# Product brief: multi-arm surgical robot system

**Who and why**
- An integrator equips one hospital's existing theatre for keyhole surgery.
- The surgeon works seated, away from the table. The assistants see the same picture.

**Product**
- A teleoperated surgical robot in three rolling units: patient cart, surgeon's console and vision cart.
- It works one endoscope and three instruments at a time.

**Site**
- No fixing to floor, wall or ceiling.
- Patient cart: base within 1,050 × 1,700 mm; fixed structure below 2,100 mm, for the doors.
- Whole system: at most 1,300 kg.
- 230 V, at most 3,400 W, from ordinary 10 A inlets. No conducting data link between units.

**At the patient**
- Every tool reaches an incision 1,400 mm from the middle of the cart's stand, with 450 mm of height adjustment.
- About the incision: 160° by 100° of sweep, and 230 mm of depth. The tool must not drag the incision sideways.
- Tools: 8 mm instruments that handle 0.3 kg; a 10 mm endoscope with camera, 1.8 kg.
- An accidental 100 N push at the incision must not upset an arm's geometry.
- If power fails, staff free the patient by hand.
- Instruments are washed, steamed and reused. Nothing sterile touches the arm.

**At the console**
- Eye height from 1,150 to 1,300 mm.
- The armrest bears 500 N.

**Vision cart**
- Takes a 27-inch monitor with VESA 100 mount.

**Standard**
- IEC 60601-1, with a stop button within reach of surgeon and bedside staff.

**Volume, cost and maker**
- 20 systems a year.
- Build cost: at most €400,000 each.
- The maker builds medical machines in short runs. No mould or pattern may cost over €15,000, and two fitters assemble each system.

---

# From brief to design

## 1. What the numbers ask
Four tools share one patient, so four arms must stand close together and still reach 1,400 mm. The worst loads are the 1.8 kg endoscope, a 100 N push at the incision and 500 N on the armrest. Twenty systems a year rule out large injection moulds.

## 2. One column with four faces
A ceiling gantry needs building work. Four separate stands take up the floor where assistants work. I put one 256 mm column on a 912 × 1,512 mm base and give each arm a face.

The rear arm must get past the column, so its shoulder sits on an outrigger. A 20 mm aluminium plate, closed by a welded 80 × 70 × 3 mm box, resists the twist.

Reach from the column's axis, stretched:
- Endoscope arm: 222 + 340 + 340 + 682 = 1,584 mm. Links of 240 mm would give only 1,384 mm.
- Side arms, with 470 mm links: 222 + 940 + 875 = 2,037 mm.
- Outrigger arm, straight ahead with its shoulder at the end of its range: √(1,556² − 642²) + 2 ≈ 1,419 mm. This is the shortest.

## 3. Weights lift the arms, hands place them
Powering one lift and three set-up joints per arm would add 16 servo axes. These move only before surgery, so the cost aim decides for hand movement.

Each lift is balanced by a 78 mm square steel bar inside the column: 78² × 1,112 mm³ × 7.85 g/cm³ is about 53 kg. The outrigger arm's bar is 1,190 mm long, about 57 kg. If its ropes fail while the rail brake is closed, the brake's 1,200 N holds the arm's 559 N.

A 1,112 mm bar with 500 mm of stroke needs 1,612 mm, but the core is 1,582 mm long. Rather than raise the column, I let the bars sink through the base plate into a well, with at least 12 mm to spare at each end.

## 4. Set-up joints that gravity cannot turn
All three pivots are vertical, so on a level floor weight puts no torque on them. Each has a spring-applied friction brake: 1,100 N × 12 faces × 0.0325 m × 0.3 = 129 N m, rated at 120 N m. It holds at any angle and can be pushed through without power. Toothed brakes would lock the arm over the patient.

At the outrigger arm's full stretch of 2.03 m, a pivot rated at 120 N m holds 59 N. That is just under the 60 N rated insertion force, and well under the screw drive's 150 N peak. The controller must cap the thrust below what the pivots hold.

The links are hollow A356 castings. A full 57 kg at 1 m stresses their 72 × 104 × 6 mm beams to about 12 MPa, so stiffness and casting set the wall.

## 5. A fixed point without a guide at the incision
Software alone could hold the incision still, but a fault would then drag it. A curved rail at 240 mm radius would put 0.5 m of rail just above the patient for 120° of travel.

I use a linkage of 240 and 490 mm members, kept parallel by steel straps on equal 62 mm pulleys. Parallel rods would lose half their lever at the ends of a 120° swing; straps keep theirs.

- The push makes 100 N × 0.49 m = 49 N m. Weight adds about 20 N m, an estimate to be tested.
- The short straps, drawn to 1,100 N each, carry 2 × 1,100 × 0.0313 = 69 N m before one slackens. This leaves no real margin. They must be drawn to 1,400 N each, for 88 N m; lugs and bearings are to be checked for it.
- Each strap has six 0.1 mm plies. Round the pulley they bend to 190,000 × 0.1 / 62 = 306 MPa. At the higher setting a pull of up to 2,800 N on 6 mm² adds 467 MPa, so the strip's temper and fatigue life are to be checked. One 0.6 mm strip would reach 1,840 MPa.

Two prongs hold the pitch axis from both sides.

## 6. Drives against loads
| Axis | Need | Provided |
|---|---|---|
| Pitch, with endoscope | (4.8 × 0.08 + 1.4 × 0.24 + 3.4 × 0.34 + 1.8 × 0.5) × 9.81 ≈ 27 N m, from estimated masses | reducer 40 N m; motor 0.75 N m × 100 before losses; brake 120 N m |
| Yaw | no more than that weight moment | the same drive |
| Insertion | 60 N on a 5 mm lead: 0.053 N m at 90% efficiency | 50 W motor; 150 mm/s at 60 N takes 9 W |
| Instrument cable | 0.2 N m / 2.93 mm = 68 N | 0.45 mm tungsten cable |
| Hand control | light force on the surgeon's hand | 7.5 N m / 0.35 m = 21 N, less the weight of forearm and gimbal |

Yaw and pitch use the same type of drive, so there is one set of spares. In the yaw joint its hollow shaft takes the harness.

## 7. A barrier that also transmits motion
Four small motors on each instrument's sled turn sprung discs. A single-use printed adapter holds four captive discs between the arm and the instrument. Silicone liners isolate the cannula, and a sleeve isolates the endoscope.

The instrument has a milled aluminium chassis, because a plastic one would creep under cable tension in steam. A button disengages all four discs at any angle. A 3 mm key then opens the jaws and straightens the wrist.

## 8. Two lifts for the surgeon
Eyes and elbows differ between people, so viewer and armrest have separate lifting columns with 300 and 100 mm of stroke. The computer keeps 150 mm between hood and arm pad. A safety edge under the hood stops the motors.

The frame is 12 mm steel plate on 100 × 40 × 4 mm box sections.

## 9. Power and cables
3,400 W at 230 V is 14.8 A, more than one 10 A inlet allows. Each unit therefore has its own inlet, and optical fibre carries data between them. Only the endoscope's own lead to the camera unit is electrical.

One harness per arm rises inside the column and runs through the hollow pivots, yaw drive and links. In the spar, the insertion drive's leads lie in a side duct, clear of the sled. A battery in the patient cart bridges mains failures.

The vision cart's 20 mm steel floor keeps the weight low under the monitor.

## Making
- **Set-up links and necks:** sand-cast with one core each; only seats, faces and holes are machined.
- **Active arms:** mostly 6061-T6, milled from bar or turned, with bearing seats and dowel holes that fix the incision point.
- **Column, frames and cabinet:** laser-cut plate, folded sheet and sawn tube, welded where they carry load.
- **Large covers:** vacuum-formed ABS with draft and round edges, on low-cost moulds.
- **Console legs:** hollow HDPE, both from one rotational mould.
- **Small covers and adapters:** mostly printed PA12, without tools.
- **Bought:** rails, bearings, brakes, reducers, motors, encoders, lifting columns, castors, supplies, optics and monitor.

## Assembly and service
1. Build the base. Fit weights, rails and carriages to the column, then bolt it on together with the weight well.
2. Assemble each pivot in its barrel and thread the harness outward.
3. Build each active arm with its cannula, and its adapter or endoscope. Check its fixed point.
4. Hang the arms and check their balance.
5. Load the instruments down their cannulas.
6. Build the console upward from its frame. Wire the vision cart from behind.

Strap covers come off sideways, so a short strap is changed with the arm whole. With the helm's grip unbolted and its leads detached, the rear housing lifts off over the post for the battery.

## Check against the brief
- **Base and height:** met; 912 × 1,512 mm of 1,050 × 1,700 mm, column 1,890 mm of 2,100 mm.
- **Mass:** 1,110 kg estimated; to be weighed.
- **No building fixings:** met; all three units roll. Whether the patient cart could tip with its arms stretched to one side is to be worked out.
- **No conducting data link:** met between console and carts, by fibre. Missed between patient cart and vision cart, where the endoscope's lead crosses. The camera unit must move to the patient cart and send its picture on by fibre; room for it there, and mains through an isolating transformer, are to be found.
- **Power:** supplies and vision equipment total 1,000 + 750 + 940 = 2,690 W, leaving 710 W for losses; to be tested.
- **Reach:** met straight ahead, by only 19 mm at the outrigger arm. Missed to one side: at 1,400 mm, that arm falls short more than about 40 mm off the centre line, away from its outrigger. Its shoulder range must turn further forward; how far the next arm allows is to be worked out. The arms share one space, so some must make way for others.
- **Height:** each arm has 500 mm of lift, but the incision heights that all four can reach span only about 325 mm, from 612 to 937 mm above the floor. Missed for four tools at one height. The outrigger arm's rail and stops must sit 450 − 325 = 125 mm higher, with ropes 125 mm shorter to keep its weight off the well's floor.
- **Sweep:** met; 180° by 120°, where 160° by 100° is asked. Drift of the incision point is to be tested.
- **Depth:** met for the instruments, with 255 mm of travel below the incision against 230 mm. Missed for the endoscope, whose tip passes the incision by only 150 mm. It needs a shaft 230 − 150 = 80 mm longer.
- **Payloads:** within drive ratings by estimate; to be tested.
- **100 N push:** the linkage has 69 N m against 69 N m, and 88 N m once the short straps are drawn tighter; to be tested. Where the incision lies more than 1.2 m from a set-up pivot, that pivot's 120 N m brake slips first and the fixed point shifts: missed there. Shoulders need brakes for over 100 N × 2.03 m = 203 N m, elbows for over 100 N × 1.56 m = 156 N m. Room for them in the barrels is to be found, and pushing them through gets harder.
- **Release without power:** provided at instruments, cannulas, pivots and wheels; to be tested.
- **Sterile barrier and steam:** adapters, liners and sleeve cover the points of contact; the drapes between them are still to be designed. To be tested.
- **Eye height:** met with the armrest down, about 1,110 to 1,340 mm. Missed with it fully up, when the low end rises to about 1,210 mm. To the buyer: is 1,150 − 1,110 = 40 mm of armrest lift enough at the lowest eye height?
- **Armrest:** 107 MPa at the weakest hole if one tube takes all 500 N. The armrest's own frame lets the pad's front sag about 9 mm; to be tested. Not shown for the lifting column: the load sits 1.02 m in front of it and bends it with about 510 N m, but only its 1,000 N thrust is rated. Its maker must confirm that moment, or a stronger column is needed.
- **Monitor:** met; VESA 100.
- **IEC 60601-1:** medical supplies, isolating transformer and earths; to be tested.
- **Stop buttons:** met for the surgeon, on the armrest. Missed for bedside staff: the helm's button lies 2.1 m from an incision at 1.4 m reach, so they must step to it. A second button must clip to the operating table under a sterile cover, on a lead from the patient cart.
- **Volume and tooling:** served by castings, formed covers and tool-free cutting and printing. No mould or pattern is priced yet; each must be shown to cost at most €15,000.
- **Two fitters:** they need a hoist, as the column goes on with 3 × 53 + 57 = 216 kg of weights in it. Their hours are to be estimated.
- **Cost:** not costed; parts and labour must be added up against €400,000 before release. Hand-set joints, shared drives and low-cost moulds serve it.

## Arms that can still slip
None of the changes asked for above is in the model yet. All of them hold up its release.

design.py (build123d, millimetres) builds the pieces and their assembly, and ends with product, the parts list, where each made piece names the folder of its shop programs. Its other words: bodies: what moves as one, the first standing still; joins: how the copies of a body hold; joints: a tree, each at 0 in the pose drawn; stops: copies that meet at the end of a range; couples: gears, screws, belts and cables; followers: pushed along until they touch; cables: drawn only; order: each copy with the way it comes from, and how far; show: about six seconds of the product at work; carries: the load of its use; yearly: how many are made in a year; spec: the ratings, loads, sizes and flows of such a product; drives: what moves each axis; tools: tool points with their payload. Part 1 of 7:

FILE: design.py
"""Surgical robot system: patient cart with four arms, surgeon's console and vision cart."""

import math
from functools import cache

from build123d import *


# ---------------------------------------------------------------- sizes

# Where the units stand: x, y and turn. The patient cart's column is the origin.
VISION_AT, CONSOLE_AT = (-1570, -795, 32), (1676, -618, -40)
SKIN = 3  # wall of the formed covers
PANEL_WALL = 2.8  # of the viewer's side panels
PRINT_WALL = 2.4  # wall of the printed covers
RIM_GAP = 0.1  # under a formed cover's rim, for the glue

# Base of the patient cart
CASTOR_H, CASTOR_WHEEL, CASTOR_STEM = 128, 100, 12
BASE_T = 20
BASE_TOP = CASTOR_H + BASE_T
SKIRT_LOW, SKIRT_TOP = 25, 88
DECK_Z, DECK_SLOPE, DECK_EDGE = 280, 8, 26  # the cover's top at the column, its rise to the rear, its edge
HUMP_H, HUMP_EDGE = 185, 100
BASE_CASTORS = [(-345, -510), (345, -510)]
CASTOR_ROOM = 77  # round a stem, at the skirt's top: the tyres sweep 71 there
DRIVE_WHEELS, DRIVE_WHEEL_D = [(-320, 680), (320, 680)], 120
DRIVE_WHEEL_BOLTS = [(x, y) for x in (-140, -60) for y in (-35, 35)]
SKIRT_POSTS = [(x * side, y) for side in (-1, 1) for x, y in ((385, -400), (372, 150), (362, 560))]
FITTINGS = [(-265, -195), (265, -195)]
HELM_AT, HELM_Z, CART_EARTH, BOND_EARTH, HELM_EARTH = (0, 690), 960, (-130, 605), (-115, 635), (-55, 0)
DRAIN_D, DRAINS = 20, [(s * x, y) for s in (-1, 1) for x, y in ((142, -70), (142, 70), (70, 142))]  # round the column's foot

# Column and lifts. A face of the column has x across it, y up and z outward.
COLUMN, CORE, CORE_WALL, POST = 256, 180, 6, 40
FOOT_T, COLUMN_TOP, HEAD_H = 15, 1745, 130
CORE_LOW = BASE_TOP + FOOT_T
FOOT_BOLTS = [(s * a, t * b) for s in (-1, 1) for t in (-1, 1) for a, b in ((104, 62), (62, 104))]
STRIP_W, STRIP_Z, POST_SCREW_Z = 148, 124.5, 1030
LIFT_LOW, LIFT_HIGH = 1050, 1550  # heights of a shoulder plate's top
RAIL_LOW, RAIL_L, RAIL_PITCH, RAIL_ROWS, RAIL_H, RAIL_SEAT = 650, 900, 60, (-12, 12), 27, 9.7  # wide profile rail 27 with two rows of M4
RAIL_SCREWS = [(x, RAIL_LOW + RAIL_PITCH * (k + 0.5)) for k in range(RAIL_L // RAIL_PITCH) for x in RAIL_ROWS]
BLOCK_L, BLOCKS, CLAMP_AT = 73, (-70, -330), -200  # below the shoulder plate's top
BLOCK_SCREWS = [(x, y) for x in (-35, 35) for y in (-20, 20)]
CLAMP_SCREWS = [(-35, 0), (35, 0)]
BUFFER_X, BUFFER_D, BUFFER_L, BUFFER_SEAT = -32, 16, 30, 10  # beside the rail; a buffer gives up to 10 beyond each end of the stroke
BUFFER_SCREWS = [(0, -BUFFER_L - y) for y in (9, 27)]
LIFT_STOPS = [Pos(BUFFER_X, LIFT_LOW + BLOCKS[1] - BLOCK_L / 2, 0), Pos(BUFFER_X, LIFT_HIGH + BLOCKS[0] + BLOCK_L / 2, 0) * Rot(0, 0, 180)]
SLIDE_W, SLIDE_T, SLIDE_H, SLIDE_REACH, PLATE_T = 170, 6, 460, 250, 20
SLIDE_Z = CORE / 2 + RAIL_H
WING_NOSE, WING_SCREWS = 292, [(225, -400), (225, -170)]
SHOULDER_OUT, OUTRIGGER = 222, (310, 330)  # a shoulder's axis from the column's; arm D's
OUTRIGGER_L = math.hypot(OUTRIGGER[0], OUTRIGGER[1] - SHOULDER_OUT)
OUTRIGGER_LINE = Plane((0, -SHOULDER_OUT, 0), (-OUTRIGGER[0], SHOULDER_OUT - OUTRIGGER[1], 0), (0, 0, 1))  # x runs from the slide's middle to arm D's shoulder
BOX_W, BOX_H, BOX_T, BOX_ENDS, BOX_SEAM, HANGER_PAD = 80, 70, 3, (-68, OUTRIGGER_L + 40), 8, 68  # the box on the outrigger, the plate beside it and round the hanger
# A counterweight is as heavy as all that its lift carries, so that the arm floats: 53 kg, and 57 kg for arm D.
WEIGHT, WEIGHT_R, WEIGHT_L, LONG_WEIGHT_L, WEIGHT_AT, WEIGHT_LOW = 78, 4, 1112, 1190, 43, 43
WELL_FLOOR, WELL_T = 31, 3  # the weights sink through the base plate
GUIDE_ROOM, GUIDE_SCREW_L = 4, 10  # between the weight guide and the column's top plate, and the set screw that takes it up
GLIDE_D, GLIDE_T, GLIDE_HOLE, GLIDE_END = 12, 1.2, 6.5, 140  # buttons that a weight slides on: it has 2 to each wall of its shaft, they 0.8
SHEAVE_D, SHEAVE_Z, ROPE_D, ROPES = 65, 50, 3, (-4, 4)
SHEAVE_OUT = WEIGHT_AT + (SHEAVE_D + ROPE_D) / 2
ROPE_Z, STUD_THREAD, STUD_L = WEIGHT_AT + SHEAVE_D + ROPE_D, 12, 28  # where the ropes hang behind a slide's web, and their swaged ends
ANCHOR_T, ANCHOR_TOP, ANCHOR_SCREWS = 12, -15, [(52, -45), (52, -65)]
SHEAVE_SCREWS, SHEAVE_LEAD = [(x, 0) for x in (-24, 24)], (66, 103)

# Set-up links and pivots. A pivot has z = 0 on its barrel's end and its output toward +z.
BARREL, SWIVEL_BARREL, CAST_WALL = 126, 138, 8
LINK_L, CAMERA_LINK_L = 470, 340
BEAM_LOW, BEAM_H, BEAM_W, BEAM_WALL = 32, 104, 72, 6
CLAMP_HOLES = [(85, 0), (LINK_L - 85, 0)]  # a long link is screwed down by them for milling
HATCH, HATCH_FACE, HATCH_HOLES = (98, 242, 46, 122), 39, [(140, 84), (200, 84)]  # on a camera link's side
HATCH_SCREWS = [(x, z) for x in (HATCH[0] + 8, HATCH[1] - 8) for z in (HATCH[2] + 8, HATCH[3] - 8)]
NEAR_H, FAR_H, SWIVEL_LOW, SWIVEL_TOP = 160, 180, -19, 188
SHOULDER_H, HANGER_H = 138, 282
HANGER_ROOM = (116, 24, HANGER_H - 36)  # the hanger barrel's wall is turned out between its two threaded ends
CAP_SEAT, CAP_DEPTH = 114, 8
PILOT, PIVOT_FLANGE, PIVOT_GAP = 100, 10, 1
PIVOT_RISE = PIVOT_FLANGE + PIVOT_GAP
PIVOT_PCD, HUB_D, HUB_T, HUB_PCD, HUB_WEB, CABLE_WAY = 113, 104, 12, 64, 14, 44
BEARING_BORE, BEARING_D, BEARING_TOP, BEARING_LOW = 40, 80, 2, -28.2  # 3208
BRAKE_D, BRAKE_BORE, BRAKE_PCD, BRAKE_LOW, ENCODER_LOW = 97, 35, 89, -92, -102
DISC_PACK = (-62, -38)  # six friction discs and the steel plates between them
BRAKE_DOWEL, DOWEL_SLOT, ENCODER_D, ENCODER_PCD = 5, 5.6, 78, 64
STOP_R, STOP_PIN, STOP_SEAT, STOP_PIN_L, STOP_GROOVE, STOP_DEPTH = 45, 8, 7.98, 24, 8.5, 6
SHOULDER_RANGE, ELBOW_RANGE = 90, 140  # to each side
NECK_DROP, NECK_L, YAW_PCD = 69, 75, 114
HEAD_REACH, HEAD_T, WEDGE_L, HEAD_SCREWS = 145, 26, 73, [(62, -48), (62, 48)]
NECK_TILT, LOW_NECK_TILT, CAMERA_TILT = 52, 78, 29  # yaw axis from plumb

# Yaw and pitch drives. z = 0 is the reducer's seat.
REDUCER_BODY, REDUCER_PCD, REDUCER_OUT, OUTPUT_PCD, INPUT_PCD, INPUT_END = 74, 84, 19, 46, 27.5, -31.5
OUTPUT_PILOT, SPIGOT_H = 34, 2.5  # recess in the reducer's output, and what enters it
SEAT_T, MOTOR_END, SLIM_BRAKE_END, DRIVE_END, SLIM_PCD = 12, -50, -66, -72, 78
STATOR_D, ROTOR_BORE, STACK_LOW, STACK_TOP, MOTOR_LEADS = 70, 40, -41, -31, -43.5
BOARD_L, BOARD_W, BOARD_T, BOARD_HOLES = 84, 46, 1.6, [(-24, 0), (24, 0)]
PLUGS, PLUG_TOP = {"supply": (-38.5, 11), "onward": (-31.5, 11), "motor": (37.5, 10.5), "brake": (37.5, -9.5), "encoder": (10, -18), "clutch": (-17, -18)}, 11

# Active arm. The remote centre is the origin, x runs up the yaw axis, z lies along the pitch axes.
YAW_L, FLANGE_X, LONG_L, DRIVE_L = 175, 860, 490, 240
YAW_SEAT = YAW_L - REDUCER_OUT
YAW_COVER_D, BULGE_AT, BULGE_DECK = 130, 88, 68
YAW_RANGE, PITCH_LOW, PITCH_HIGH = 90, 25, 145
OVERTRAVEL, YAW_STOP_R, PITCH_STOP_R, PITCH_PIN_L = 3, 50, 36, 16  # yaw and pitch meet a hard stop so far past each end of their range: a pin in an arc groove
YAW_COLLAR, YAW_NOTCH, BELL_PAD_TOP = YAW_L - 2, 8.5, -52  # the collar that the yaw's groove is cut in, and the pad that holds the pitch's pin
FORK_GAP, PRONG_T, PRONG_R, PRONG_FLOOR, YOKE_DISC, YOKE_H = 126, 16, 45, 6, 14, 44
PRONG_L = FLANGE_X - YOKE_DISC - LONG_L
PRONG_BOLTS = [(PRONG_L - 20, y) for y in (-26, 26)]
PRONG_DOWEL, PRONG_DOWELS, PRONG_HUB = 6, [(PRONG_L - 12, y) for y in (-35, 35)], 10
FORK_BEARING, FORK_SEAT, PULLEY_DOWEL = (25, 37, 7), 36.98, (4, [(23, 0)])  # 6805
PRONG_SCREWS = [(60, 0), (280, 0)]
PITCH_SEAT, LINK_BACK, AXLE_Z, LONG_Z, LONG_TOP = 24, -20, 36, 62, 84
ROOT_R, KNEE_R, LONG_R = 52, 40, 38
STRAP_POSTS = [(70, 43), (165, 38.5)]
BELL_END, BELL_FACE, BELL_WAY, BELL_DOWEL = 80, 1.5 - FORK_GAP / 2, 24, 4
BELL_SCREWS, BELL_DOWELS = [(x, y) for x in (48, 68) for y in (-35, 35)], [(58, -35), (58, 35)]
LINK_SCREWS = [(x, s * y) for x, y in ((100, 39), (170, 35.5), (235, 32.2)) for s in (-1, 1)]
LONG_POSTS = [(x, y) for x in (55, 165, 275, 435) for y in (-21, 21)]
LINK_BOARD, LONG_BOARD = 132, 340
PULLEY_D, STRAP_W, STRAP_T, STRAP_Z = 62, 10, 0.6, (46, 68.5)
LUG_L, LUG_W, LUG_FLOOR, LUG_GRIP = 18, 8, 26.5, 0.04  # the block on the straps' ends, and its pocket in a pulley's rim
KNEE_RING, KNEE_HEAD, PORT_CLUTCH_AT = (56, 44, 0, 2), (20, 30, -8, 8, 2), 110
AXLE_D, AXLE_PCD, HUB_PULLEY_PCD, AXLE_BEARINGS = 25, 42, 53, (43, 55)
LINK_BEARING_D, LINK_BEARING_W = 42, 9  # 71905

# Spar. x runs up the instrument's axis from the remote centre, z toward the front.
SPAR_W, SPAR_WALL, SPAR_BACK, SPAR_FLOOR, SPAR_FRONT = 72, 7, -80, -75, -32
SPAR_LOW, CHANNEL_LOW, CHANNEL_TOP, BULKHEAD, SPAR_TOP = 84, 134, 505, 517, 613
SPAR_PIVOT_Z = -56
SPAR_PIVOT_X = math.sqrt(DRIVE_L**2 - SPAR_PIVOT_Z**2)
SPAR_LEAD = math.degrees(math.asin(-SPAR_PIVOT_Z / DRIVE_L))
DUCT_W, DUCT_DEPTH, DUCT_BRANCH, DUCT_COVER_T = 16, 5, 280, 1  # the leads run in the spar's side wall, out of the sled's way
DUCT_SCREWS = [(x, SPAR_PIVOT_Z + s * 12.5) for x in (300, 390, 495) for s in (-1, 1)]
SLED_LOW, INSERTION, SLED_L, SLED_DECK, GUIDE_L = 140, 255, 121, -24, 310  # at the stroke's top the jaws lie 3 inside the cannula
GUIDE_SCREWS = [(SLED_LOW + 25 + 50 * k, 0) for k in range(6)]
SLED_SCREWS = [(x, y) for x in (13, 33) for y in (-10, 10)]
SCREW_Z, SCREW_LEAD, NUT_AT = -46, 5, 46
SPAR_CAP_SCREWS = [(-23, -66), (23, -66)]
DISCS = [(x, y) for x in (64, 94) for y in (-19, 19)]
CRADLE_SCREWS, ADAPTER_PINS, ADAPTER_TOP = [(23, -26), (23, 26)], [(50, 0), (114, 0)], -14
DISC_FACE, DISC_PIN, MOTOR_NOSE = ADAPTER_TOP - 4.4, -21.4, -25  # where drive disc and adapter disc meet, the cross pin, the motor's end
TONGUE, TONGUE_H, RELEASE_AT, RELEASE_STROKE, RELEASE_PLAY = 2.45, 1.2, [(79, 0)], 1.7, 0.5
DISC_SPRING = {"wire": 0.45, "outer": 7, "active_coils": 3, "free_length": 8.5, "fitted_length": 4.5}  # 1.7 N
CLAMP_LOW, CLAMP_TOP, CANNULA_BOWL, CANNULA_TIP = SPAR_LOW, 126, 20, -43
MOUNT_SCREWS, MOUNT_SEAT = [(92, -16), (118, 16)], -22
LINER_T, LINER_LIP, LINER_STUD, CANNULA_PLAY, LINER_SQUEEZE = 1, 1.2, 12, 0.3, 0.15  # the play is at each end, the squeeze on each side
LINER_BORE, LINER_RIB = CANNULA_BOWL + 0.1, 1.2  # only a rib near each end is squeezed, so that a thumb shuts the clamp
MOUNT_LOW, MOUNT_TOP, MOUNT_BORE = CLAMP_LOW + CANNULA_PLAY + LINER_LIP, CLAMP_TOP - CANNULA_PLAY - LINER_LIP, CANNULA_BOWL + 2 * LINER_T
CLAMP_MIDDLE, CLAMP_GAP, CLAMP_HINGE, HINGE_R, HINGE_W = (CLAMP_LOW + CLAMP_TOP) / 2, 0.3, (-26.5, -4.8), 4.5, 16
CATCH_T, CATCH_TOP, CATCH_W, CATCH_SCREWS = 0.5, 7, 12, [(CLAMP_MIDDLE + x, -26) for x in (-6, 6)]
CLAMP_OPEN = 2 * math.degrees(math.atan((CLAMP_GAP - CLAMP_HINGE[1]) / HINGE_R))  # the clamp's heel meets the mount
MOUNT_DOWEL, MOUNT_DOWELS = 4, [(x, -y) for x, y in MOUNT_SCREWS]

# Instrument, on the sled; its wrist is measured from the shaft's end.
SHAFT_D, SHAFT_L, SHAFT_TOP, SCOPE_D = 8, 435, 40, 10
WRIST_AT, JAWS_AT, JAW_L, WRIST_PIN, PIN_SEAT = 10, 10, 20, 2, 1.97
CHASSIS_TOP, HOUSING_TOP, HOUSING_SCREWS = -9, 16, [(52, -23), (52, 23), (103, 0)]
CABLE_D, DRUM_D, ROLL_DRUM_D, DRUMS_Z = 0.45, 5.4, 11.2, (-2, 1.8)  # tungsten cables; the wrist's and the jaws' grooves are as large as a drum
IDLER_D, SMALL_IDLER_D, IDLER_T, IDLER_PITCH, IDLER_GROOVE, IDLERS_BEHIND = 5.5, 3.8, 0.7, 0.72, 0.25, 5.3
IDLER_STACKS, ROLL_IDLERS, FLUSH_PORT = {(48, -3.8): 2, (48, 3.8): 4}, (35.7, -12.4), [(9, -3)]
GROOVE_W, GROOVE_CUTTER, CRIMP, JAW_CRIMP, WRIST_CRIMP = 0.5, 8, 1.2, (2.75, -1), 3.4
ROLL_RANGE, WRIST_RANGE, JAW_RANGE = 260, 80, 90
ROLL_STOP, ROLL_PIN, ROLL_PIN_L, ROLL_PIN_AT = ROLL_RANGE + 5, 1.5, 5, (0, -7)  # the shaft's hard stop, and the two pins that make it
CHASSIS_HALF, EAR_HALF, TOE_AT, IDLER_PLAY = 31, 35, 6, 0.15
LATCH_T, LATCH_BEND, LATCH_TIP, LATCH_SPLAY, LATCH_TOP, LATCH_SCREWS = 0.8, 62, 100.8, 1.9, -4, [(50, -11.5), (56, -11.5)]
LATCH_SEAT = CHASSIS_HALF + LATCH_T + LATCH_SPLAY * (LATCH_TIP - LATCH_BEND) / (LATCH_TIP + 2 - LATCH_BEND)
WORKED = ("roll", "wrist", "jaw 1", "jaw 2")  # by the four discs

POSE = {
    "D": (180, 1480, -36, -96, -42, -64, 65, 362),
    "A": (270, 1372, 0, 100, 31, 44, 60, 366),
    "B": (90, 1372, -4, -94, -32, -44, 58, 362),
    "C": (0, 1429, -60, 117, -56, -1, 41, 225),
}
HANGER_CLOCK = 45  # middle of arm D's shoulder range, from +x

# Console: its origin lies on the floor between the toes.
LOW_CASTOR_H, FRAME_T, LEG_X, LEG_W, LEG_TOP, FLANK_WALL = 62, 12, 372, 214, 262, 4
FRAME_TOP, PEDESTAL_TOP, PEDESTAL_FRONT, PEDESTAL_BACK = LOW_CASTOR_H + FRAME_T, 668, 1085, 1425
BRAKE_AT, BRAKE_ROD, BRAKE_STROKE = (215, 165), 11, 25  # a brake pedal's axis, its hexagon rod, and how far it is trodden
CONSOLE_CASTORS, LOCKING_CASTORS = ([(s * LEG_X, y) for s in (-1, 1)] for y in (1395, BRAKE_AT[0]))
LOCKING_STEM, LOCKING_SCREWS = 22, [(-26, 0), (26, 0)]
FLANK_SCREWS = [(s * LEG_X, y) for s in (-1, 1) for y in (300, 800, 1260)]
FRAME_TUBE, LEG_BEAM_X, LEG_BEAM_Y = (100, 40, 4), LEG_X + 15, (265, 1345)  # box sections that are welded under the frame's plate
BUMPER_SCREWS, SURROUND_AT, SURROUND_SCREWS = (-45, 45), 55, [(50, 0), (125, 0)]
WALL_W, WALL_SCREWS = 524, [(-200, 16), (200, 16)]
MAINS_LID, LID_SCREWS, LID_LEADS = 430, [(-230, 412), (230, 412)], {"Cable bush": (-200, 1130), "Wide cable bush": (0, 1385)}
TRAY_LOW, TRAY_HIGH, TRAY_STEP, TRAY_END, TRAY_RIM, TRAY_T, CHEEK_T, CHEEK_SCREWS = 62, 122, 560, 1020, 175, 6, 3, (380, 660)
TRAY_PLATE_SCREWS, CHEEK_HEADS = [(60, 163), (180, 163)], [(y, 215) for y in (-135, -45, 45, 135)]
TRAY_HEADS, TRAY_HOLE = [(s * x, y) for s in (-1, 1) for x, y in ((125, 225), (35, 375))], (125, 300)
PEDALS = [(x, y, z) for y, z in ((440, TRAY_LOW), (680, TRAY_HIGH)) for x in (-125, 125)]
PEDAL_SCREWS, SIDE_SWITCH_AT = [(-30, 0), (30, 0)], (-80, 135)
SWITCH_SCREWS = [(-95, 0), (95, 0)]
REST_LIFT_AT, HEAD_LIFT_AT, REST_SLEEVE, HEAD_SLEEVE = 1160, 1295, (110, 86), (150, 120)
LIFT_BOLTS = [(x, y) for x in (-38, 38) for y in (-26, 26)]
REST_LOW, REST_TOP, REST_FRONT, REST_X, REST_BACK = 718, 768, 60, 427, 1190
REST_TUBE, RAIL_BOLTS, REST_STOP = 715, (480, 1080), (345, 300, 738)
KEYPAD_AT, KEYPAD_LEAD = (416, 160), (401, 200)
GANTRY_Z, GANTRY_T, GANTRY_TOP = 1110, 15, 1200
GANTRY_POSTS = [(x, y) for x in (-250, 250) for y in (1010, 1300)]
HAND_X, HAND_Y, HAND_TURN, SHOULDER_DROP, UPPER_ARM_L, FOREARM_L, GRIP_H = 215, 830, 12, 95, 280, 350, 140
SHROUD_SCREWS = [(x, y) for x in (-105, 105) for y in (-80, 110)]
HAND_ACTUATOR, HAND_BORE, PLATFORM_MOTOR = (50, 64, 20, 12), 12.02, (30, 40, 14, 8)  # diameter, length, nose and shaft
TILT_AT, TILT_BASE, TILT_W, TILT_FLANGE = (700, 1310), 1255, 130, 8
HOOD_SEAM, HOOD_FRONT, HOOD_BACK, HOOD_EDGE = 100, -120, 800, 28
OPTICS_Y, EYES_Z, EYES, RECESS_W, BROW_Z = 70, 1290, (-33, 33), 220, 1465
HOOD_BOLTS = [(x, z) for x in (-110, 110) for z in (1290, 1350)]
RECESS_SCREWS = [(x, z) for x in (-88, 88) for z in (1420, 1500)]
DISPLAY_X, DISPLAY_Y, PICTURE, DISPLAY_POSTS = 201, 163, (155, 87), [(0, -73), (0, 73)]  # 331 away and 26 degrees wide
SAFETY_EDGE_Y = 135
HOOD_SCREWS = [(s * x, z) for s in (-1, 1) for x, z in ((185, 1285), (365, 1672))]
PANEL_SCREWS = [(90, 1680), (70, 1480), (400, 1540), (520, 1370), (60, 1230)]

# Vision cart: its origin lies on the floor under the middle of its front.
CABINET_W, CABINET_D, CABINET_TOP, CABINET_RIM, STEEL = 500, 680, 1315, 20, 2
FRONT_LEFT, FRONT_RIGHT = -163, 229
SHELVES, SHELF_SCREWS = (728, 868, 1042), (110, 570)
CABINET_CASTORS = [(x, y) for x in (-190, 190) for y in (65, 615)]
WINDOW, VENT_PITCH, VENT_D = (-102, 176, 722, 968), 14, 8
BACK_SCREWS = [(x, z) for x in (-239, 239) for z in (200, 600, 1000)]
SIDE_PLUGS = [(y, z) for y in (130, 340, 550) for z in (175, 560, 1285)]
LINER_SCREWS = [(y, z) for y in (90, 590) for z in (1085, 1255)]
MONITOR_POST, MONITOR_SWING, MONITOR_TURN, MONITOR_TILT, MONITOR_LEAN, VESA = (-113, 340), 6, 19, 10, 10, 100


# ---------------------------------------------------------------- outlines and features

XY, YZ, XZ, CUT = Plane.XY, Plane.YZ, Plane.XZ, Mode.SUBTRACT
REAR = Plane(origin=(0, 0, 0), x_dir=(-1, 0, 0), z_dir=(0, 1, 0))
CENTRE = [(0, 0)]


def outline(points):
    """A face from corners (x, y) or (x, y, radius)."""
    runs = []
    for k, p in enumerate(points):
        here = Vector(*p[:2])
        back, on = ((Vector(*points[(k + s) % len(points)][:2]) - here).normalized() for s in (-1, 1))
        radius, half = p[2] if len(p) > 2 else 0, math.radians(back.get_angle(on)) / 2
        leg, middle = radius / math.tan(half), (back + on).normalized() * (radius / math.sin(half) - radius)
        runs.append((here + back * leg, here + middle, here + on * leg))
    edges = []
    for run, following in zip(runs, runs[1:] + runs[:1]):
        if (run[0] - run[2]).length > 1e-6:
            edges.append(Edge.make_three_point_arc(*run))
        if (run[2] - following[0]).length > 1e-6:
            edges.append(Edge.make_line(run[2], following[0]))
    return Face(Wire(edges))


def rect(x0, x1, y0, y1, radius=0):
    return outline([(x0, y0, radius), (x1, y0, radius), (x1, y1, radius), (x0, y1, radius)])


def circle(d, x=0, y=0):
    return Face(Wire.make_circle(d / 2, Plane((x, y, 0))))


def lobes(r0, length, r1):
    """Two round ends, at the origin and at x = length, with straight flanks."""
    s = (r0 - r1) / length
    c = math.sqrt(1 - s * s)
    a, b, e, f = (r0 * s, r0 * c), (r0 * s, -r0 * c), (length + r1 * s, -r1 * c), (length + r1 * s, r1 * c)
    return Face(Wire([Edge.make_three_point_arc(a, (-r0, 0), b), Edge.make_line(b, e), Edge.make_three_point_arc(e, (length + r1, 0), f), Edge.make_line(f, a)]))


def both(half):
    """The corners of a shape that is symmetric about x = 0, from those of its right half."""
    return half + [(-p[0], *p[1:]) for p in half[::-1] if p[0]]


def polar(pcd, count, start=45):
    return [(pcd / 2 * math.cos(a), pcd / 2 * math.sin(a)) for a in (math.radians(start + 360 * k / count) for k in range(count))]


def hexagon(flats):
    return outline(polar(flats / math.cos(math.pi / 6), 6, 0))


def moved(points, x, y):
    return [(p[0] + x, p[1] + y, *p[2:]) for p in points]


def inward(points):
    """The unit normal to the left of each side."""
    return [Vector(a[1] - b[1], b[0] - a[0]).normalized() for a, b in zip(points, points[1:] + points[:1])]


def inset(points, by):
    """Anticlockwise corners with their sides moved inward, by one amount or by one a side."""
    by, normals, out = by if isinstance(by, list) else [by] * len(points), inward(points), []
    for k, p in enumerate(points):
        m, n, u, v = normals[k - 1], normals[k], by[k - 1], by[k]
        turn = m.X * n.Y - m.Y * n.X
        out.append((p[0] + (u * n.Y - v * m.Y) / turn, p[1] + (v * m.X - u * n.X) / turn, p[2] - math.copysign(1, turn) * (u + v) / 2))
    return out


def folded(path, thickness, radius):
    """The section of a sheet that is bent along a path, with its metal to the left of the path."""
    normals, right, left = inward(path)[:-1], [], []
    for k, p in enumerate(path):
        m, n = normals[max(k - 1, 0)], normals[min(k, len(normals) - 1)]
        across, turn = (m + n) * (thickness / (1 + m.dot(n))), m.cross(n).Z
        outer, inner = (radius + thickness, radius) if abs(turn) > 1e-6 else (0, 0)
        right.append((*p, outer if turn > 0 else inner))
        left.append((p[0] + across.X, p[1] + across.Y, inner if turn > 0 else outer))
    return outline(right + left[::-1])


def prism(shape, low, high, on=XY):
    return Solid.extrude(on.offset(low).location * shape, on.z_dir * (high - low))


def slab(shape, low, high, on=XY, mode=Mode.ADD):
    """Extrudes an outline, or several, between two heights over a plane."""
    extrude([on.offset(low).location * s for s in (shape if isinstance(shape, list) else [shape])], amount=high - low, dir=on.z_dir, mode=mode)


def discs(d, low, high, at=CENTRE, on=XY, mode=Mode.ADD):
    slab([circle(d, *p[:2]) for p in at], low, high, on, mode)


def holes(d, low, high, at=CENTRE, on=XY):
    """Plain holes; one at a thread's major diameter is tapped."""
    discs(d, low, high, at, on, CUT)


def turned(profile, at=XY, mode=Mode.ADD):
    """Revolves corners (diameter, height) or (diameter, height, radius) about a plane's normal."""
    revolve(at.location * XZ.location * outline([(p[0] / 2, *p[1:]) for p in profile]), Axis(at.origin, at.z_dir), mode=mode)


def tube(d, bore, low, high, edge=0.5):
    """The profile of a ring with chamfered outer edges."""
    return [(bore, low), (d - 2 * edge, low), (d, low + edge), (d, high - edge), (d - 2 * edge, high), (bore, high)]


def countersunk(top, at, head=9, bore=4.5):
    """Holes for screws to ISO 10642: M4, unless other sizes are given."""
    for x, y in at:
        turned([(0, top), (head, top), (bore, top - (head - bore) / 2), (bore, top - 8), (0, top - 8)], Plane((x, y, 0)), CUT)


def top_edges(part, axis=Axis.Z, end=-1):
    return part.faces().filter_by(GeomType.PLANE).sort_by(axis)[end].outer_wire().edges()


def lofted(rings, wall=0, butt=False):
    """A smooth body through rings (height, corners), or the room inside its even wall. butt: another body meets its first ring."""
    faces = []
    for k, (height, points) in enumerate(rings):
        (h0, before), (h1, after) = rings[max(k - 1, 0)], rings[min(k + 1, len(rings) - 1)]
        middles = [[(Vector(*a[:2]) + Vector(*b[:2])) / 2 for a, b in zip(ring, ring[1:] + ring[:1])] for ring in (before, after)]
        slopes = [(q - p).dot(n) / (h1 - h0) for p, q, n in zip(*middles, inward(points))]
        faces.append(Pos(0, 0, height) * outline(inset(points, [wall * math.hypot(1, s * (k > 0 or not butt)) for s in slopes])))
    return Solid.make_loft([f.outer_wire() for f in faces], ruled=len(rings) == 2)


def faired(rings, count):
    """Evenly spaced rings whose corners lie on smooth curves through the given ones."""
    out = []
    for k in range(count):
        height = rings[-1][0] * k / (count - 1)
        shares = [math.prod((height - b) / (a - b) for b, _ in rings if b != a) for a, _ in rings]
        out.append((height, [tuple(sum((Vector(p) * share for p, share in zip(corner, shares)), Vector())) for corner in zip(*(points for _, points in rings))]))
    return out


def crowned(rings, top, edge, wall=0):
    """A lofted body, cut off at the plane top, with a round edge there."""
    body = lofted(rings, wall).split(top.offset(-wall), Keep.BOTTOM).solids()[0]
    return body.fillet(edge - wall, top_edges(body))


def dished(shape, low, high, edge, wall=PRINT_WALL):
    """A printed cover, open at low, with a round edge at high. shape gives its outline, less a wall."""
    for less, mode in ((0, Mode.ADD), (wall, CUT)):
        body = prism(shape(less), low, high - math.copysign(less, high - low))
        add(body.fillet(edge - less, top_edges(body, end=-1 if high > low else 0)), mode=mode)


def trim(cuts):
    """Openings (outline, from, to, plane) that are routed in a formed cover."""
    for shape, low, high, on in cuts:
        slab(shape, low, high, on, CUT)


def trim_rim(height, on=XY):
    """Leaves the gap between a formed cover's rim and the plane that it stands on."""
    slab(rect(-2000, 2000, -2000, 2000), height - 1, height + RIM_GAP, on, CUT)


def seats(body, points, on):
    """Where lines along a plane's normal leave a body: a plane on its skin there, facing outward."""
    found = []
    for p in points:
        hits = body.find_intersection_points(Axis(on.from_local_coords(p), on.z_dir))
        found.append(Plane(origin=(hit := max(hits, key=lambda h: h[0].dot(on.z_dir)))[0], z_dir=hit[1]))
    return found


# ---------------------------------------------------------------- standard parts

# Screws are set with medium thread lock. Those in the arms are of class 12.9; those that bear on plastic get 0.6 N m only.
PITCH = {2: 0.4, 3: 0.5, 4: 0.7, 5: 0.8, 6: 1, 8: 1.25, 10: 1.5, 12: 1.75}
HEADS = {  # diameter, height, socket
    "Cap screw": {2: (3.8, 2, 1.5), 3: (5.5, 3, 2.5), 4: (7, 4, 3), 5: (8.5, 5, 4), 6: (10, 6, 5), 8: (13, 8, 6), 12: (18, 12, 10)},
    "Button screw": {3: (5.7, 1.65, 2), 4: (7.6, 2.2, 2.5), 5: (9.5, 2.75, 3), 6: (10.5, 3.3, 4)},
    "Countersunk screw": {4: (8.96, 2.48, 2.5), 6: (13.44, 3.72, 4)},
    "Tapping screw": {2.9: (5.6, 2.4, 2), 4.2: (8, 3.1, 3)},
    "Set screw": {3: (3, 0, 1.5), 6: (6, 0, 3)},
}
STANDARD = {"Cap screw": "ISO4762 M", "Button screw": "ISO7380 M", "Countersunk screw": "ISO10642 M", "Tapping screw": "TAPPING ", "Set screw": "ISO4026 M"}


def make_screw(kind, d, length):
    head, high, socket = HEADS[kind][d]
    crown = {"Cap screw": [(d, 0), (head, 0), (head, high), (0, high)], "Countersunk screw": [(d, -high), (head, 0), (0, 0)], "Set screw": [(d, 0), (0, 0)]}
    profile = crown.get(kind, [(d, 0), (head, 0), (head, high / 3), (0.65 * head, high), (0, high)])
    with BuildPart() as screw:
        turned([(0, -length), (d, -length), *profile])
        top = profile[-1][1]
        slab(outline(polar(socket / math.cos(math.pi / 6), 6, 0)), top - 0.4 * d, top, mode=CUT)
    return screw.part


def make_ring(d, bore, low, high):
    """A ring of a bearing, a bush or a rotor."""
    with BuildPart() as ring:
        discs(d, low, high)
        holes(bore, low, high)
    return ring.part


def make_circlip(groove, d, thickness):
    with BuildPart() as clip:
        slab(circle(d, -0.6, 0), 0, thickness)
        holes(groove, 0, thickness)
        slab(rect(0, d, -1.5, 1.5), 0, thickness, mode=CUT)
    return clip.part


def make_key(width, high, length):
    """Parallel key to DIN 6885 A: it lies along z, on x = 0."""
    with BuildPart() as key:
        slab(rect(-width / 2, width / 2, 0, length, width / 2), 0, high, YZ)
    return key.part


def make_pin(d, length):
    with BuildPart() as pin:
        turned(tube(d, 0, 0, length, d / 12))
    return pin.part


SPIGOT_HOLE = 8.3
DOWEL_FIT = 0.02  # a dowel's reamed hole is so much tight in one piece, and so much free in the other


def make_standoff(length):
    """Hexagon standoff M6, with a stud below z = 0. Its spigot passes through a cover and takes the screw's force."""
    with BuildPart() as standoff:
        slab(outline(polar(11.5, 6, 0)), 0, length)
        discs(6, -10, 0)
        discs(8, length, length + SKIN)
        holes(6, length + SKIN - 14, length + SKIN)
    return standoff.part


RIVET_HOLE, CLINCH_HOLE, BUSH, WIDE_BUSH, PLUG_HOLE = 6, 5.4, 14, 25, 12


def make_rivet_nut():
    """M4; its thin head and the bulge that setting raises are left off."""
    return make_ring(RIVET_HOLE, 4, -10, 0)


def make_clinch_nut():
    with BuildPart() as nut:
        turned([(4, -0.9), (CLINCH_HOLE, -0.9), (CLINCH_HOLE, 0), (7.9, 0), (7.9, 2), (4, 2)])
    return nut.part


def make_cable_bush(hole=BUSH):
    """Guards cables from a hole's edge; its barbs are left off."""
    with BuildPart() as bush:
        turned([(hole - 3, -3), (hole, -3), (hole, 0), (hole + 3, 0), (hole + 3, 1.5), (hole - 3, 1.5, 0.8)])
    return bush.part


def make_hole_plug():
    """Its barbs are left off."""
    with BuildPart() as plug:
        turned([(0, 0), (PLUG_HOLE - 2, 0), (PLUG_HOLE - 2, -6), (PLUG_HOLE, -6), (PLUG_HOLE, 0), (PLUG_HOLE + 3, 0), (PLUG_HOLE + 3, 1.5, 1), (0, 1.5)])
    return plug.part


WASHERS = {4: (8, 4.3, 0, 0.5), 5: (10, 5.3, 0, 0.6), 8: (15, 8.4, 0, 0.8)}  # DIN 6798 A, pressed flat; their teeth are left off


def make_ring_terminal():
    with BuildPart() as terminal:
        discs(9.5, 0, 0.8)
        slab(rect(0, 10, -1.5, 1.5), 0, 0.8)
        discs(4, 7.3, 17.8, [(0, 2.2)], YZ)
        holes(5.3, 0, 0.8)
    return terminal.part


def make_castor(wheel, high, stem):
    """Twin-wheel castor; its shoulder lies on z = 0."""
    trail, centre, width = 0.28 * wheel, wheel / 2 - high, 0.72 * wheel
    with BuildPart() as castor:
        discs(stem, 0, stem)
        discs(0.36 * wheel, -0.5 * high, 0)
        discs(0.9 * wheel, -0.16 * wheel, 0.16 * wheel, [(-trail, centre)], YZ)
        discs(0.2 * wheel, -width / 2, width / 2, [(-trail, centre)], YZ)
        for low in (-width / 2, width / 2 - 0.17 * wheel):
            tyre = prism(circle(wheel, -trail, centre), low, low + 0.17 * wheel, YZ)
            add(tyre.fillet(0.06 * wheel, tyre.edges().filter_by(GeomType.CIRCLE)))
    return castor.part


def make_castor_stem():
    with BuildPart() as stem:
        turned([(0, -30), (16, -30), (16, -6), (36, -6), (36, 0), (CASTOR_STEM, 0), (CASTOR_STEM, CASTOR_STEM), (0, CASTOR_STEM)])
    return stem.part


def make_castor_wheels():
    """What swivels on the stem."""
    with BuildPart() as wheels:
        add(make_castor(CASTOR_WHEEL, CASTOR_H, CASTOR_STEM))
        holes(40, -6.1, CASTOR_STEM)
        holes(16.1, -30.1, 0)
    return wheels.part


def case_feet(size):
    return [(0, s * (size[1] / 2 - 25)) for s in (-1, 1)]


def case_lugs(size, x=0, y=0):
    return [(x + s * (size[0] / 2 + 7), y + s * size[1] / 5) for s in (-1, 1)]


def make_case(size, lugs=True):
    """A bought electrical unit: a case with vent ribs and a terminal strip at its rear, on two lugs or two M4 threads."""
    wide, deep, high = size
    with BuildPart() as case:
        slab(rect(-wide / 2, wide / 2, -deep / 2, deep / 2, 3), 0, high)
        slab([rect(-0.35 * wide, 0.35 * wide, y * deep / 12 - 2, y * deep / 12 + 2) for y in range(-4, 5, 2)], high - 1, high, mode=CUT)
        slab(rect(-0.3 * wide, 0.3 * wide, 0.3 * high, 0.3 * high + 14), -deep / 2 - 8, -deep / 2, XZ)
        if lugs:
            slab([rect(x - 8, x + 8, y - 8, y + 8) for x, y in case_lugs(size)], 0, 3)
            holes(4.5, 0, 3, case_lugs(size))
        else:
            holes(4, 0, 12, case_feet(size))
    return case.part


def make_emergency_stop():
    """Emergency stop for a 22 mm panel hole; the panel's face lies on z = 0."""
    with BuildPart() as button:
        turned([(0, -32), (22, -32), (22, 0), (30, 0), (30, 8), (20, 10), (20, 16), (40, 16), (40, 26, 6), (0, 28)])
    return button.part


def make_joystick():
    """For a 22 mm panel hole; its stick is drawn fixed."""
    with BuildPart() as joystick:
        turned([(0, -32), (22, -32), (22, 0), (32, 0), (32, 4), (10, 14), (10, 30), (20, 34), (20, 44, 6), (0, 44)])
    return joystick.part


def make_freewheel_knob():
    """Pull knob of two Bowden cables, for a 22 mm panel hole; it is drawn pushed home."""
    with BuildPart() as knob:
        turned([(0, -32), (22, -32), (22, 0), (30, 0), (30, 4), (10, 4), (10, 20), (32, 24), (32, 32, 4), (0, 32)])
    return knob.part


INLET, FIBRE = (27.5, 47.5), (13, 9.7)  # cut-outs: IEC 60320 C14 with switch and fuse; LC duplex adapter


def cutout(size, x, y):
    return rect(x - size[0] / 2, x + size[0] / 2, y - size[1] / 2, y + size[1] / 2, 1.6)


def snap_body(size, deep):
    """A socket's flange on z = 0, its body behind, and two catches for a 2 mm panel."""
    x, y = size[0] / 2, size[1] / 2
    slab(rect(-x - 1.75, x + 1.75, -y - 2, y + 2, 2), 0, 3)
    slab(rect(0.2 - x, x - 0.2, 0.2 - y, y - 0.2, 2.3), -deep, 0)
    for s in (-1, 1):
        slab(outline([(s * (x - 0.5), -STEEL - 0.1), (s * (x + 0.7), -STEEL - 0.1), (s * (x - 0.5), -STEEL - 7)]), -y / 3, y / 3, XZ)


def make_mains_inlet():
    """Its rocker is drawn fixed."""
    with BuildPart() as inlet:
        snap_body(INLET, 24)
        slab(outline(both([(12.3, -21.8), (12.3, -10.2), (7.3, -5.2)])), -13.5, 3, mode=CUT)
        slab([rect(-12, 12, -3.7, 4.3), rect(-9.6, 9.6, 7.5, 20.5)], 2.5, 3, mode=CUT)  # fuse drawer and rocker
        slab([rect(x - 0.4, x + 0.4, y - 2.4, y + 2.4) for x, y in ((-7, -15.5), (7, -15.5), (0, -11.5))], -32, -24)
    return inlet.part


def make_fibre_socket():
    with BuildPart() as socket:
        snap_body(FIBRE, 26)
        slab([rect(x - 2.3, x + 2.3, -2.3, 2.3) for x in (-3.1, 3.1)], -8, 3, mode=CUT)
    return socket.part


# ---------------------------------------------------------------- patient cart: base

SKIRT_PLAN = both([(232, -290, 34), (244, -632, 48), (456, -632, 62), (436, -280, 900), (422, 880, 160)])
DECK = Plane(origin=(0, 0, DECK_Z), x_dir=(1, 0, 0), z_dir=(0, -math.sin(math.radians(DECK_SLOPE)), math.cos(math.radians(DECK_SLOPE))))
SUPPLY_48, CONVERTER, BATTERY, CONTROLLER, SAFETY_RELAY = (127, 295, 41), (115, 215, 30), (165, 330, 125), (200, 260, 90), (45, 115, 100)
BASE_UNITS = {"Drive supply": (SUPPLY_48, -250, 20), "Logic supply": (CONVERTER, 250, 0), "Battery": (BATTERY, -215, 400), "Controller": (CONTROLLER, 20, 380), "Safety relay": (SAFETY_RELAY, 230, 380)}
HELM_SCREWS, HELM_BOLTS = ([(x, y) for x in (-at, at) for y in (-at, at)] for at in (55, 27))
HELM_POST, HELM_CAP_T, HELM_STICK, HELM_FREEWHEEL = 80, 12, (0, 125), (0, 68)
HELM_POST_L = HELM_Z - HELM_CAP_T - BASE_TOP - 10
HELM_OUTLET_Z, HELM_FIBRE_Z, HELM_INLET_Z, HELM_LEAD_Z = 40, 570, 640, 740  # above its foot
WELL_IN, WELL_OUT, WELL_FRONT, WELL_REAR = (at + s * CASTOR_ROOM for at in BASE_CASTORS[1] for s in (-1, 1))
SKIRT_CUTS = [(outline(both([(WELL_IN, -245, 20), (WELL_IN, WELL_FRONT, 20), (WELL_OUT, WELL_FRONT, 20), (WELL_OUT, WELL_REAR, 20), (360, WELL_REAR, 20), (345, 590, 20), (385, 590, 20), (385, 800, 60)])), SKIRT_TOP - 10, SKIRT_TOP + 1, XY)]
COVER_CUTS = [(outline(both([(150, -147, 12), (150, -110, 12), (330, -110, 80), (330, 775, 80)])), 230, 420, XY)]
SLOPE_COS, SLOPE_SIN = math.cos(math.radians(DECK_SLOPE)), math.sin(math.radians(DECK_SLOPE))
HUMP_HELM = (HELM_AT[1] + (HUMP_H - 10) * SLOPE_SIN) / SLOPE_COS
HUMP_NOTCHES, GASKET_T, GASKET_FRONT, GASKET_W, GASKET_SQUEEZE = (-235, 235), 6, 14, 36, 0.3
HUMP_CUTS = [(rect(-133, 133, -260, 175, 12), -1, HUMP_H + 1, XY), (rect(-44, 44, HUMP_HELM - 43, HUMP_HELM + 43, 6), 60, HUMP_H + 1, XY), *((rect(x - 6, x + 6, -165, -141, 5.5), -1, 30, XY) for x in HUMP_NOTCHES)]
BRACKET_LOW = HUMP_H - SKIN - RIM_GAP - 6
BRACKET_REAR = (HELM_AT[1] - HELM_POST / 2 + BRACKET_LOW * SLOPE_SIN) / SLOPE_COS
HUMP_SCREWS = [(x, BRACKET_REAR - 20) for x in (-130, 130)]


SHAFTS, WELL_BOLTS = CORE / 2 - CORE_WALL, [p for p in FOOT_BOLTS if abs(p[0]) > abs(p[1])]


def shafts():
    """The room inside the column's core, where the four counterweights run."""
    return rect(-SHAFTS, SHAFTS, -SHAFTS, SHAFTS, 12 - CORE_WALL)


def make_base_plate():
    """Steel plate under the covers."""
    with BuildPart() as plate:
        slab(outline(inset(SKIRT_PLAN, 36)), CASTOR_H, BASE_TOP)
        slab(shafts(), CASTOR_H, BASE_TOP, mode=CUT)
        holes(13.5, CASTOR_H, BASE_TOP, FOOT_BOLTS)
        holes(DRAIN_D, CASTOR_H, BASE_TOP, DRAINS)
        holes(CASTOR_STEM, CASTOR_H, BASE_TOP, BASE_CASTORS)
        holes(6, CASTOR_H, BASE_TOP, SKIRT_POSTS)
        holes(8, CASTOR_H, BASE_TOP, moved(HELM_SCREWS, *HELM_AT))
        holes(9, CASTOR_H, BASE_TOP, [(x + math.copysign(1, x) * u, y + v) for x, y in DRIVE_WHEELS for u, v in DRIVE_WHEEL_BOLTS])
        holes(4, CASTOR_H, BASE_TOP, [p for unit in BASE_UNITS.values() for p in case_lugs(*unit)])
        holes(5, CASTOR_H, BASE_TOP, [CART_EARTH, BOND_EARTH])
        holes(24, CASTOR_H, BASE_TOP, [(math.copysign(130, x), y) for x, y in DRIVE_WHEELS])  # leads of the wheel drives
    return plate.part


def make_weight_well():
    """Hangs under the base plate: it carries the weight guide, and catches a weight whose ropes are loosed.."""
    with BuildPart() as well:
        slab(folded(both([(COLUMN / 2, CASTOR_H), (SHAFTS + 2, CASTOR_H), (SHAFTS + 2, WELL_FLOOR)]), WELL_T, WELL_T), -SHAFTS, SHAFTS, XZ)
        holes(13.5, CASTOR_H - WELL_T, CASTOR_H, WELL_BOLTS)
    return well.part


def make_wheel_drive():
    """Gear motor with brake; the wheel's middle is the origin, its axis is x."""
    with BuildPart() as drive:
        slab(rect(-160, -30, -50, 50, 8), -35, CASTOR_H - DRIVE_WHEEL_D / 2)
        discs(76, -260, -160, on=YZ)
        holes(25.2, -60, -30, on=YZ)
        holes(8, 50, CASTOR_H - DRIVE_WHEEL_D / 2, DRIVE_WHEEL_BOLTS)
    return drive.part


def make_drive_wheel():
    with BuildPart() as wheel:
        turned([(0, -59.8), (25, -59.8), (25, -25), (DRIVE_WHEEL_D, -25, 6), (DRIVE_WHEEL_D, 25, 6), (0, 25)], YZ)
    return wheel.part


@cache
def skirt_body(wall=0):
    return crowned([(SKIRT_LOW, SKIRT_PLAN), (SKIRT_TOP + 10, inset(SKIRT_PLAN, 4))], XY.offset(SKIRT_TOP), 8, wall)


def make_skirt():
    with BuildPart() as skirt:
        add(skirt_body())
        add(skirt_body(SKIN), mode=CUT)
        trim(SKIRT_CUTS)
        holes(SPIGOT_HOLE, SKIRT_TOP - SKIN, SKIRT_TOP, SKIRT_POSTS)
    return skirt.part

@cache
def base_cover_body(wall=0):
    top = both([(272, -200, 50), (284, -560, 40), (408, -560, 44), (404, -280, 900), (395, 850, 140)])
    return crowned([(SKIRT_TOP, inset(SKIRT_PLAN, 10)), (430, top)], DECK, DECK_EDGE, wall)


def make_base_cover():
    with BuildPart() as cover:
        add(base_cover_body())
        add(base_cover_body(SKIN), mode=CUT)
        trim(COVER_CUTS)
        trim_rim(SKIRT_TOP + RIM_GAP)
        holes(20.1, -SKIN - 1, 1, FITTINGS, DECK)
    return cover.part


@cache
def rear_housing_body(wall=0):
    rings = [(0, both([(368, -150, 125), (368, 820, 130)])), (HUMP_H + 10, both([(345, -50, 115), (335, 795, 115)]))]
    return crowned(rings, XY.offset(HUMP_H), HUMP_EDGE, wall)


def make_rear_housing():
    """It lifts off over the helm's post for the battery and the supplies. Their air comes in under the skirt and leaves up the column's slots."""
    with BuildPart() as housing:
        add(rear_housing_body())
        add(rear_housing_body(SKIN), mode=CUT)
        trim(HUMP_CUTS)
        trim_rim(0)
        holes(4.5, HUMP_H - SKIN, HUMP_H, HUMP_SCREWS)
    return housing.part


def make_column_gasket():
    """Shuts the rear housing against the column, and turns spills aside. What runs down the column itself leaves by the base plate's drains.."""
    side = COLUMN / 2 - GASKET_SQUEEZE
    rear = (side + (HUMP_H + GASKET_T) * SLOPE_SIN) / SLOPE_COS
    with BuildPart() as gasket:
        slab(outline(both([(side, rear, 8), (side, GASKET_FRONT, 2), (side + GASKET_W, GASKET_FRONT, 8), (side + GASKET_W, rear + GASKET_W, 30)])), HUMP_H, HUMP_H + GASKET_T)
    return gasket.part


def make_housing_bracket():
    with BuildPart() as bracket:
        slab(rect(-145, 145, BRACKET_REAR - 35, BRACKET_REAR, 4), BRACKET_LOW, BRACKET_LOW + 6)
        holes(4, BRACKET_LOW, BRACKET_LOW + 6, HUMP_SCREWS)
    return bracket.part


def make_yellow_fitting():
    with BuildPart() as fitting:
        turned([(0, -8), (19, -8), (20, -7.5), (20, 0), (80, 0), (80, 2), (72, 6), (36, 6), (36, 2), (10, 2), (10, -4), (0, -4)])
    return fitting.part


def make_helm_foot():
    with BuildPart() as foot:
        slab(rect(-70, 70, -70, 70, 10), 0, 10)
        holes(9, 0, 10, HELM_SCREWS)
        holes(40, 0, 10)
        holes(5, 0, 10, [HELM_EARTH])
    return foot.part


def make_helm_post():
    half, inner = HELM_POST / 2, HELM_POST / 2 - STEEL
    with BuildPart() as post:
        slab(rect(-half, half, -half, half, 2 * STEEL), 0, HELM_POST_L)
        slab(rect(-inner, inner, -inner, inner, STEEL), 0, HELM_POST_L, mode=CUT)
        holes(WIDE_BUSH, inner, half, [(0, HELM_OUTLET_Z)], XZ)
        holes(BUSH, inner, half, [(0, HELM_LEAD_Z)], REAR)
        slab([cutout(INLET, 0, HELM_INLET_Z), cutout(FIBRE, 0, HELM_FIBRE_Z)], inner, half, REAR, CUT)
    return post.part


def make_helm_cap():
    half = HELM_POST / 2
    with BuildPart() as cap:
        slab(rect(-half, half, -half, half, 2 * STEEL), -HELM_CAP_T, 0)
        holes(8, -HELM_CAP_T, 0, HELM_BOLTS)
        holes(34, -HELM_CAP_T, 0)
    return cap.part


def make_helm():
    """Steering grip with the stop button, and the joystick and freewheel knob of the wheel drives."""
    with BuildPart() as helm:
        slab(outline(both([(60, -55, 20), (230, 20, 40), (230, 170, 40)])), 0, 15)
        slab([outline([(s * x, y, r) for x, y, r in ((60, 10, 12), (196, 56, 14), (196, 138, 14), (60, 138, 14))]) for s in (-1, 1)], 0, 15, mode=CUT)
        holes(22.3, 0, 15, [*CENTRE, HELM_STICK, HELM_FREEWHEEL])
        holes(9, 0, 15, HELM_BOLTS)
    return helm.part


# ---------------------------------------------------------------- patient cart: column and lifts

FACES = [Rot(0, 0, turn) * XZ.location for turn in (0, 90, 180, 270)]
POSTS = [(s * (COLUMN - POST) / 2, t * (COLUMN - POST) / 2) for s in (-1, 1) for t in (-1, 1)]
STRIP_SCREWS = [(x, z) for x in (-20, 20) for z in (BASE_TOP + FOOT_T / 2, COLUMN_TOP + FOOT_T / 2)]
COLLAR_LOW, COLLAR_TOP, COLLAR_W, COLLAR_SCREWS = 240, 420, 286, [(108, 290), (108, 390)]
HEAD_POSTS, STRIP_LEAD = [(-100, -100), (100, 100)], (-58, BASE_TOP + 45)


def column_plate():
    half = COLUMN / 2
    slab(rect(-half, half, -half, half, 8), 0, FOOT_T)
    for face in FACES:
        slab(rect(-STRIP_W / 2 - 2, STRIP_W / 2 + 2, 0, FOOT_T), STRIP_Z, half, Plane(face), CUT)
        holes(4, STRIP_Z - 14, STRIP_Z, [(x, FOOT_T / 2) for x, _ in STRIP_SCREWS[::2]], Plane(face))


def make_column_foot():
    """Its opening lets the counterweights in."""
    with BuildPart() as foot:
        column_plate()
        slab(shafts(), 0, FOOT_T, mode=CUT)
        holes(12, 0, FOOT_T, FOOT_BOLTS)
    return foot.part


def make_column_top():
    with BuildPart() as top:
        column_plate()
        for turn in range(0, 360, 90):
            on = Plane(Rot(0, 0, turn))
            slab(rect(WEIGHT_AT - 9, WEIGHT_AT + 9, -WEIGHT_AT - 8, -WEIGHT_AT + 8, 6), 0, FOOT_T, on, CUT)
            slab(rect(WEIGHT_AT - 9, WEIGHT_AT + 9, -COLUMN / 2, 5 - ROPE_Z), 0, FOOT_T, on, CUT)
            holes(6, 0, FOOT_T, moved(SHEAVE_SCREWS, WEIGHT_AT, -SHEAVE_OUT), on)
            holes(9, 0, FOOT_T, [(SHEAVE_LEAD[0], -SHEAVE_LEAD[1])], on)
        holes(6, 0, FOOT_T, HEAD_POSTS + CENTRE)
    return top.part


def make_column_core():
    half, inner = CORE / 2, CORE / 2 - CORE_WALL
    with BuildPart() as core:
        slab(rect(-half, half, -half, half, 12), CORE_LOW, COLUMN_TOP)
        slab(shafts(), CORE_LOW, COLUMN_TOP, mode=CUT)
        for face in FACES:
            holes(4, inner, half, RAIL_SCREWS, Plane(face))
            for stop in LIFT_STOPS:
                holes(6, inner, half, BUFFER_SCREWS, Plane(face * stop))
    return core.part


def make_corner_post():
    half = POST / 2
    with BuildPart() as post:
        slab(rect(-half, half, -half, half, 8), CORE_LOW, COLUMN_TOP)
        slab(rect(3 - half, half - 3, 3 - half, half - 3, 5), CORE_LOW, COLUMN_TOP, mode=CUT)
        holes(RIVET_HOLE, half - 3, half, [(0, z) for _, z in COLLAR_SCREWS], YZ)
        holes(4, -half, half, [(0, POST_SCREW_Z)], XZ)
    return post.part


GUIDE_REACH = CORE / 2 - CORE_WALL - 1
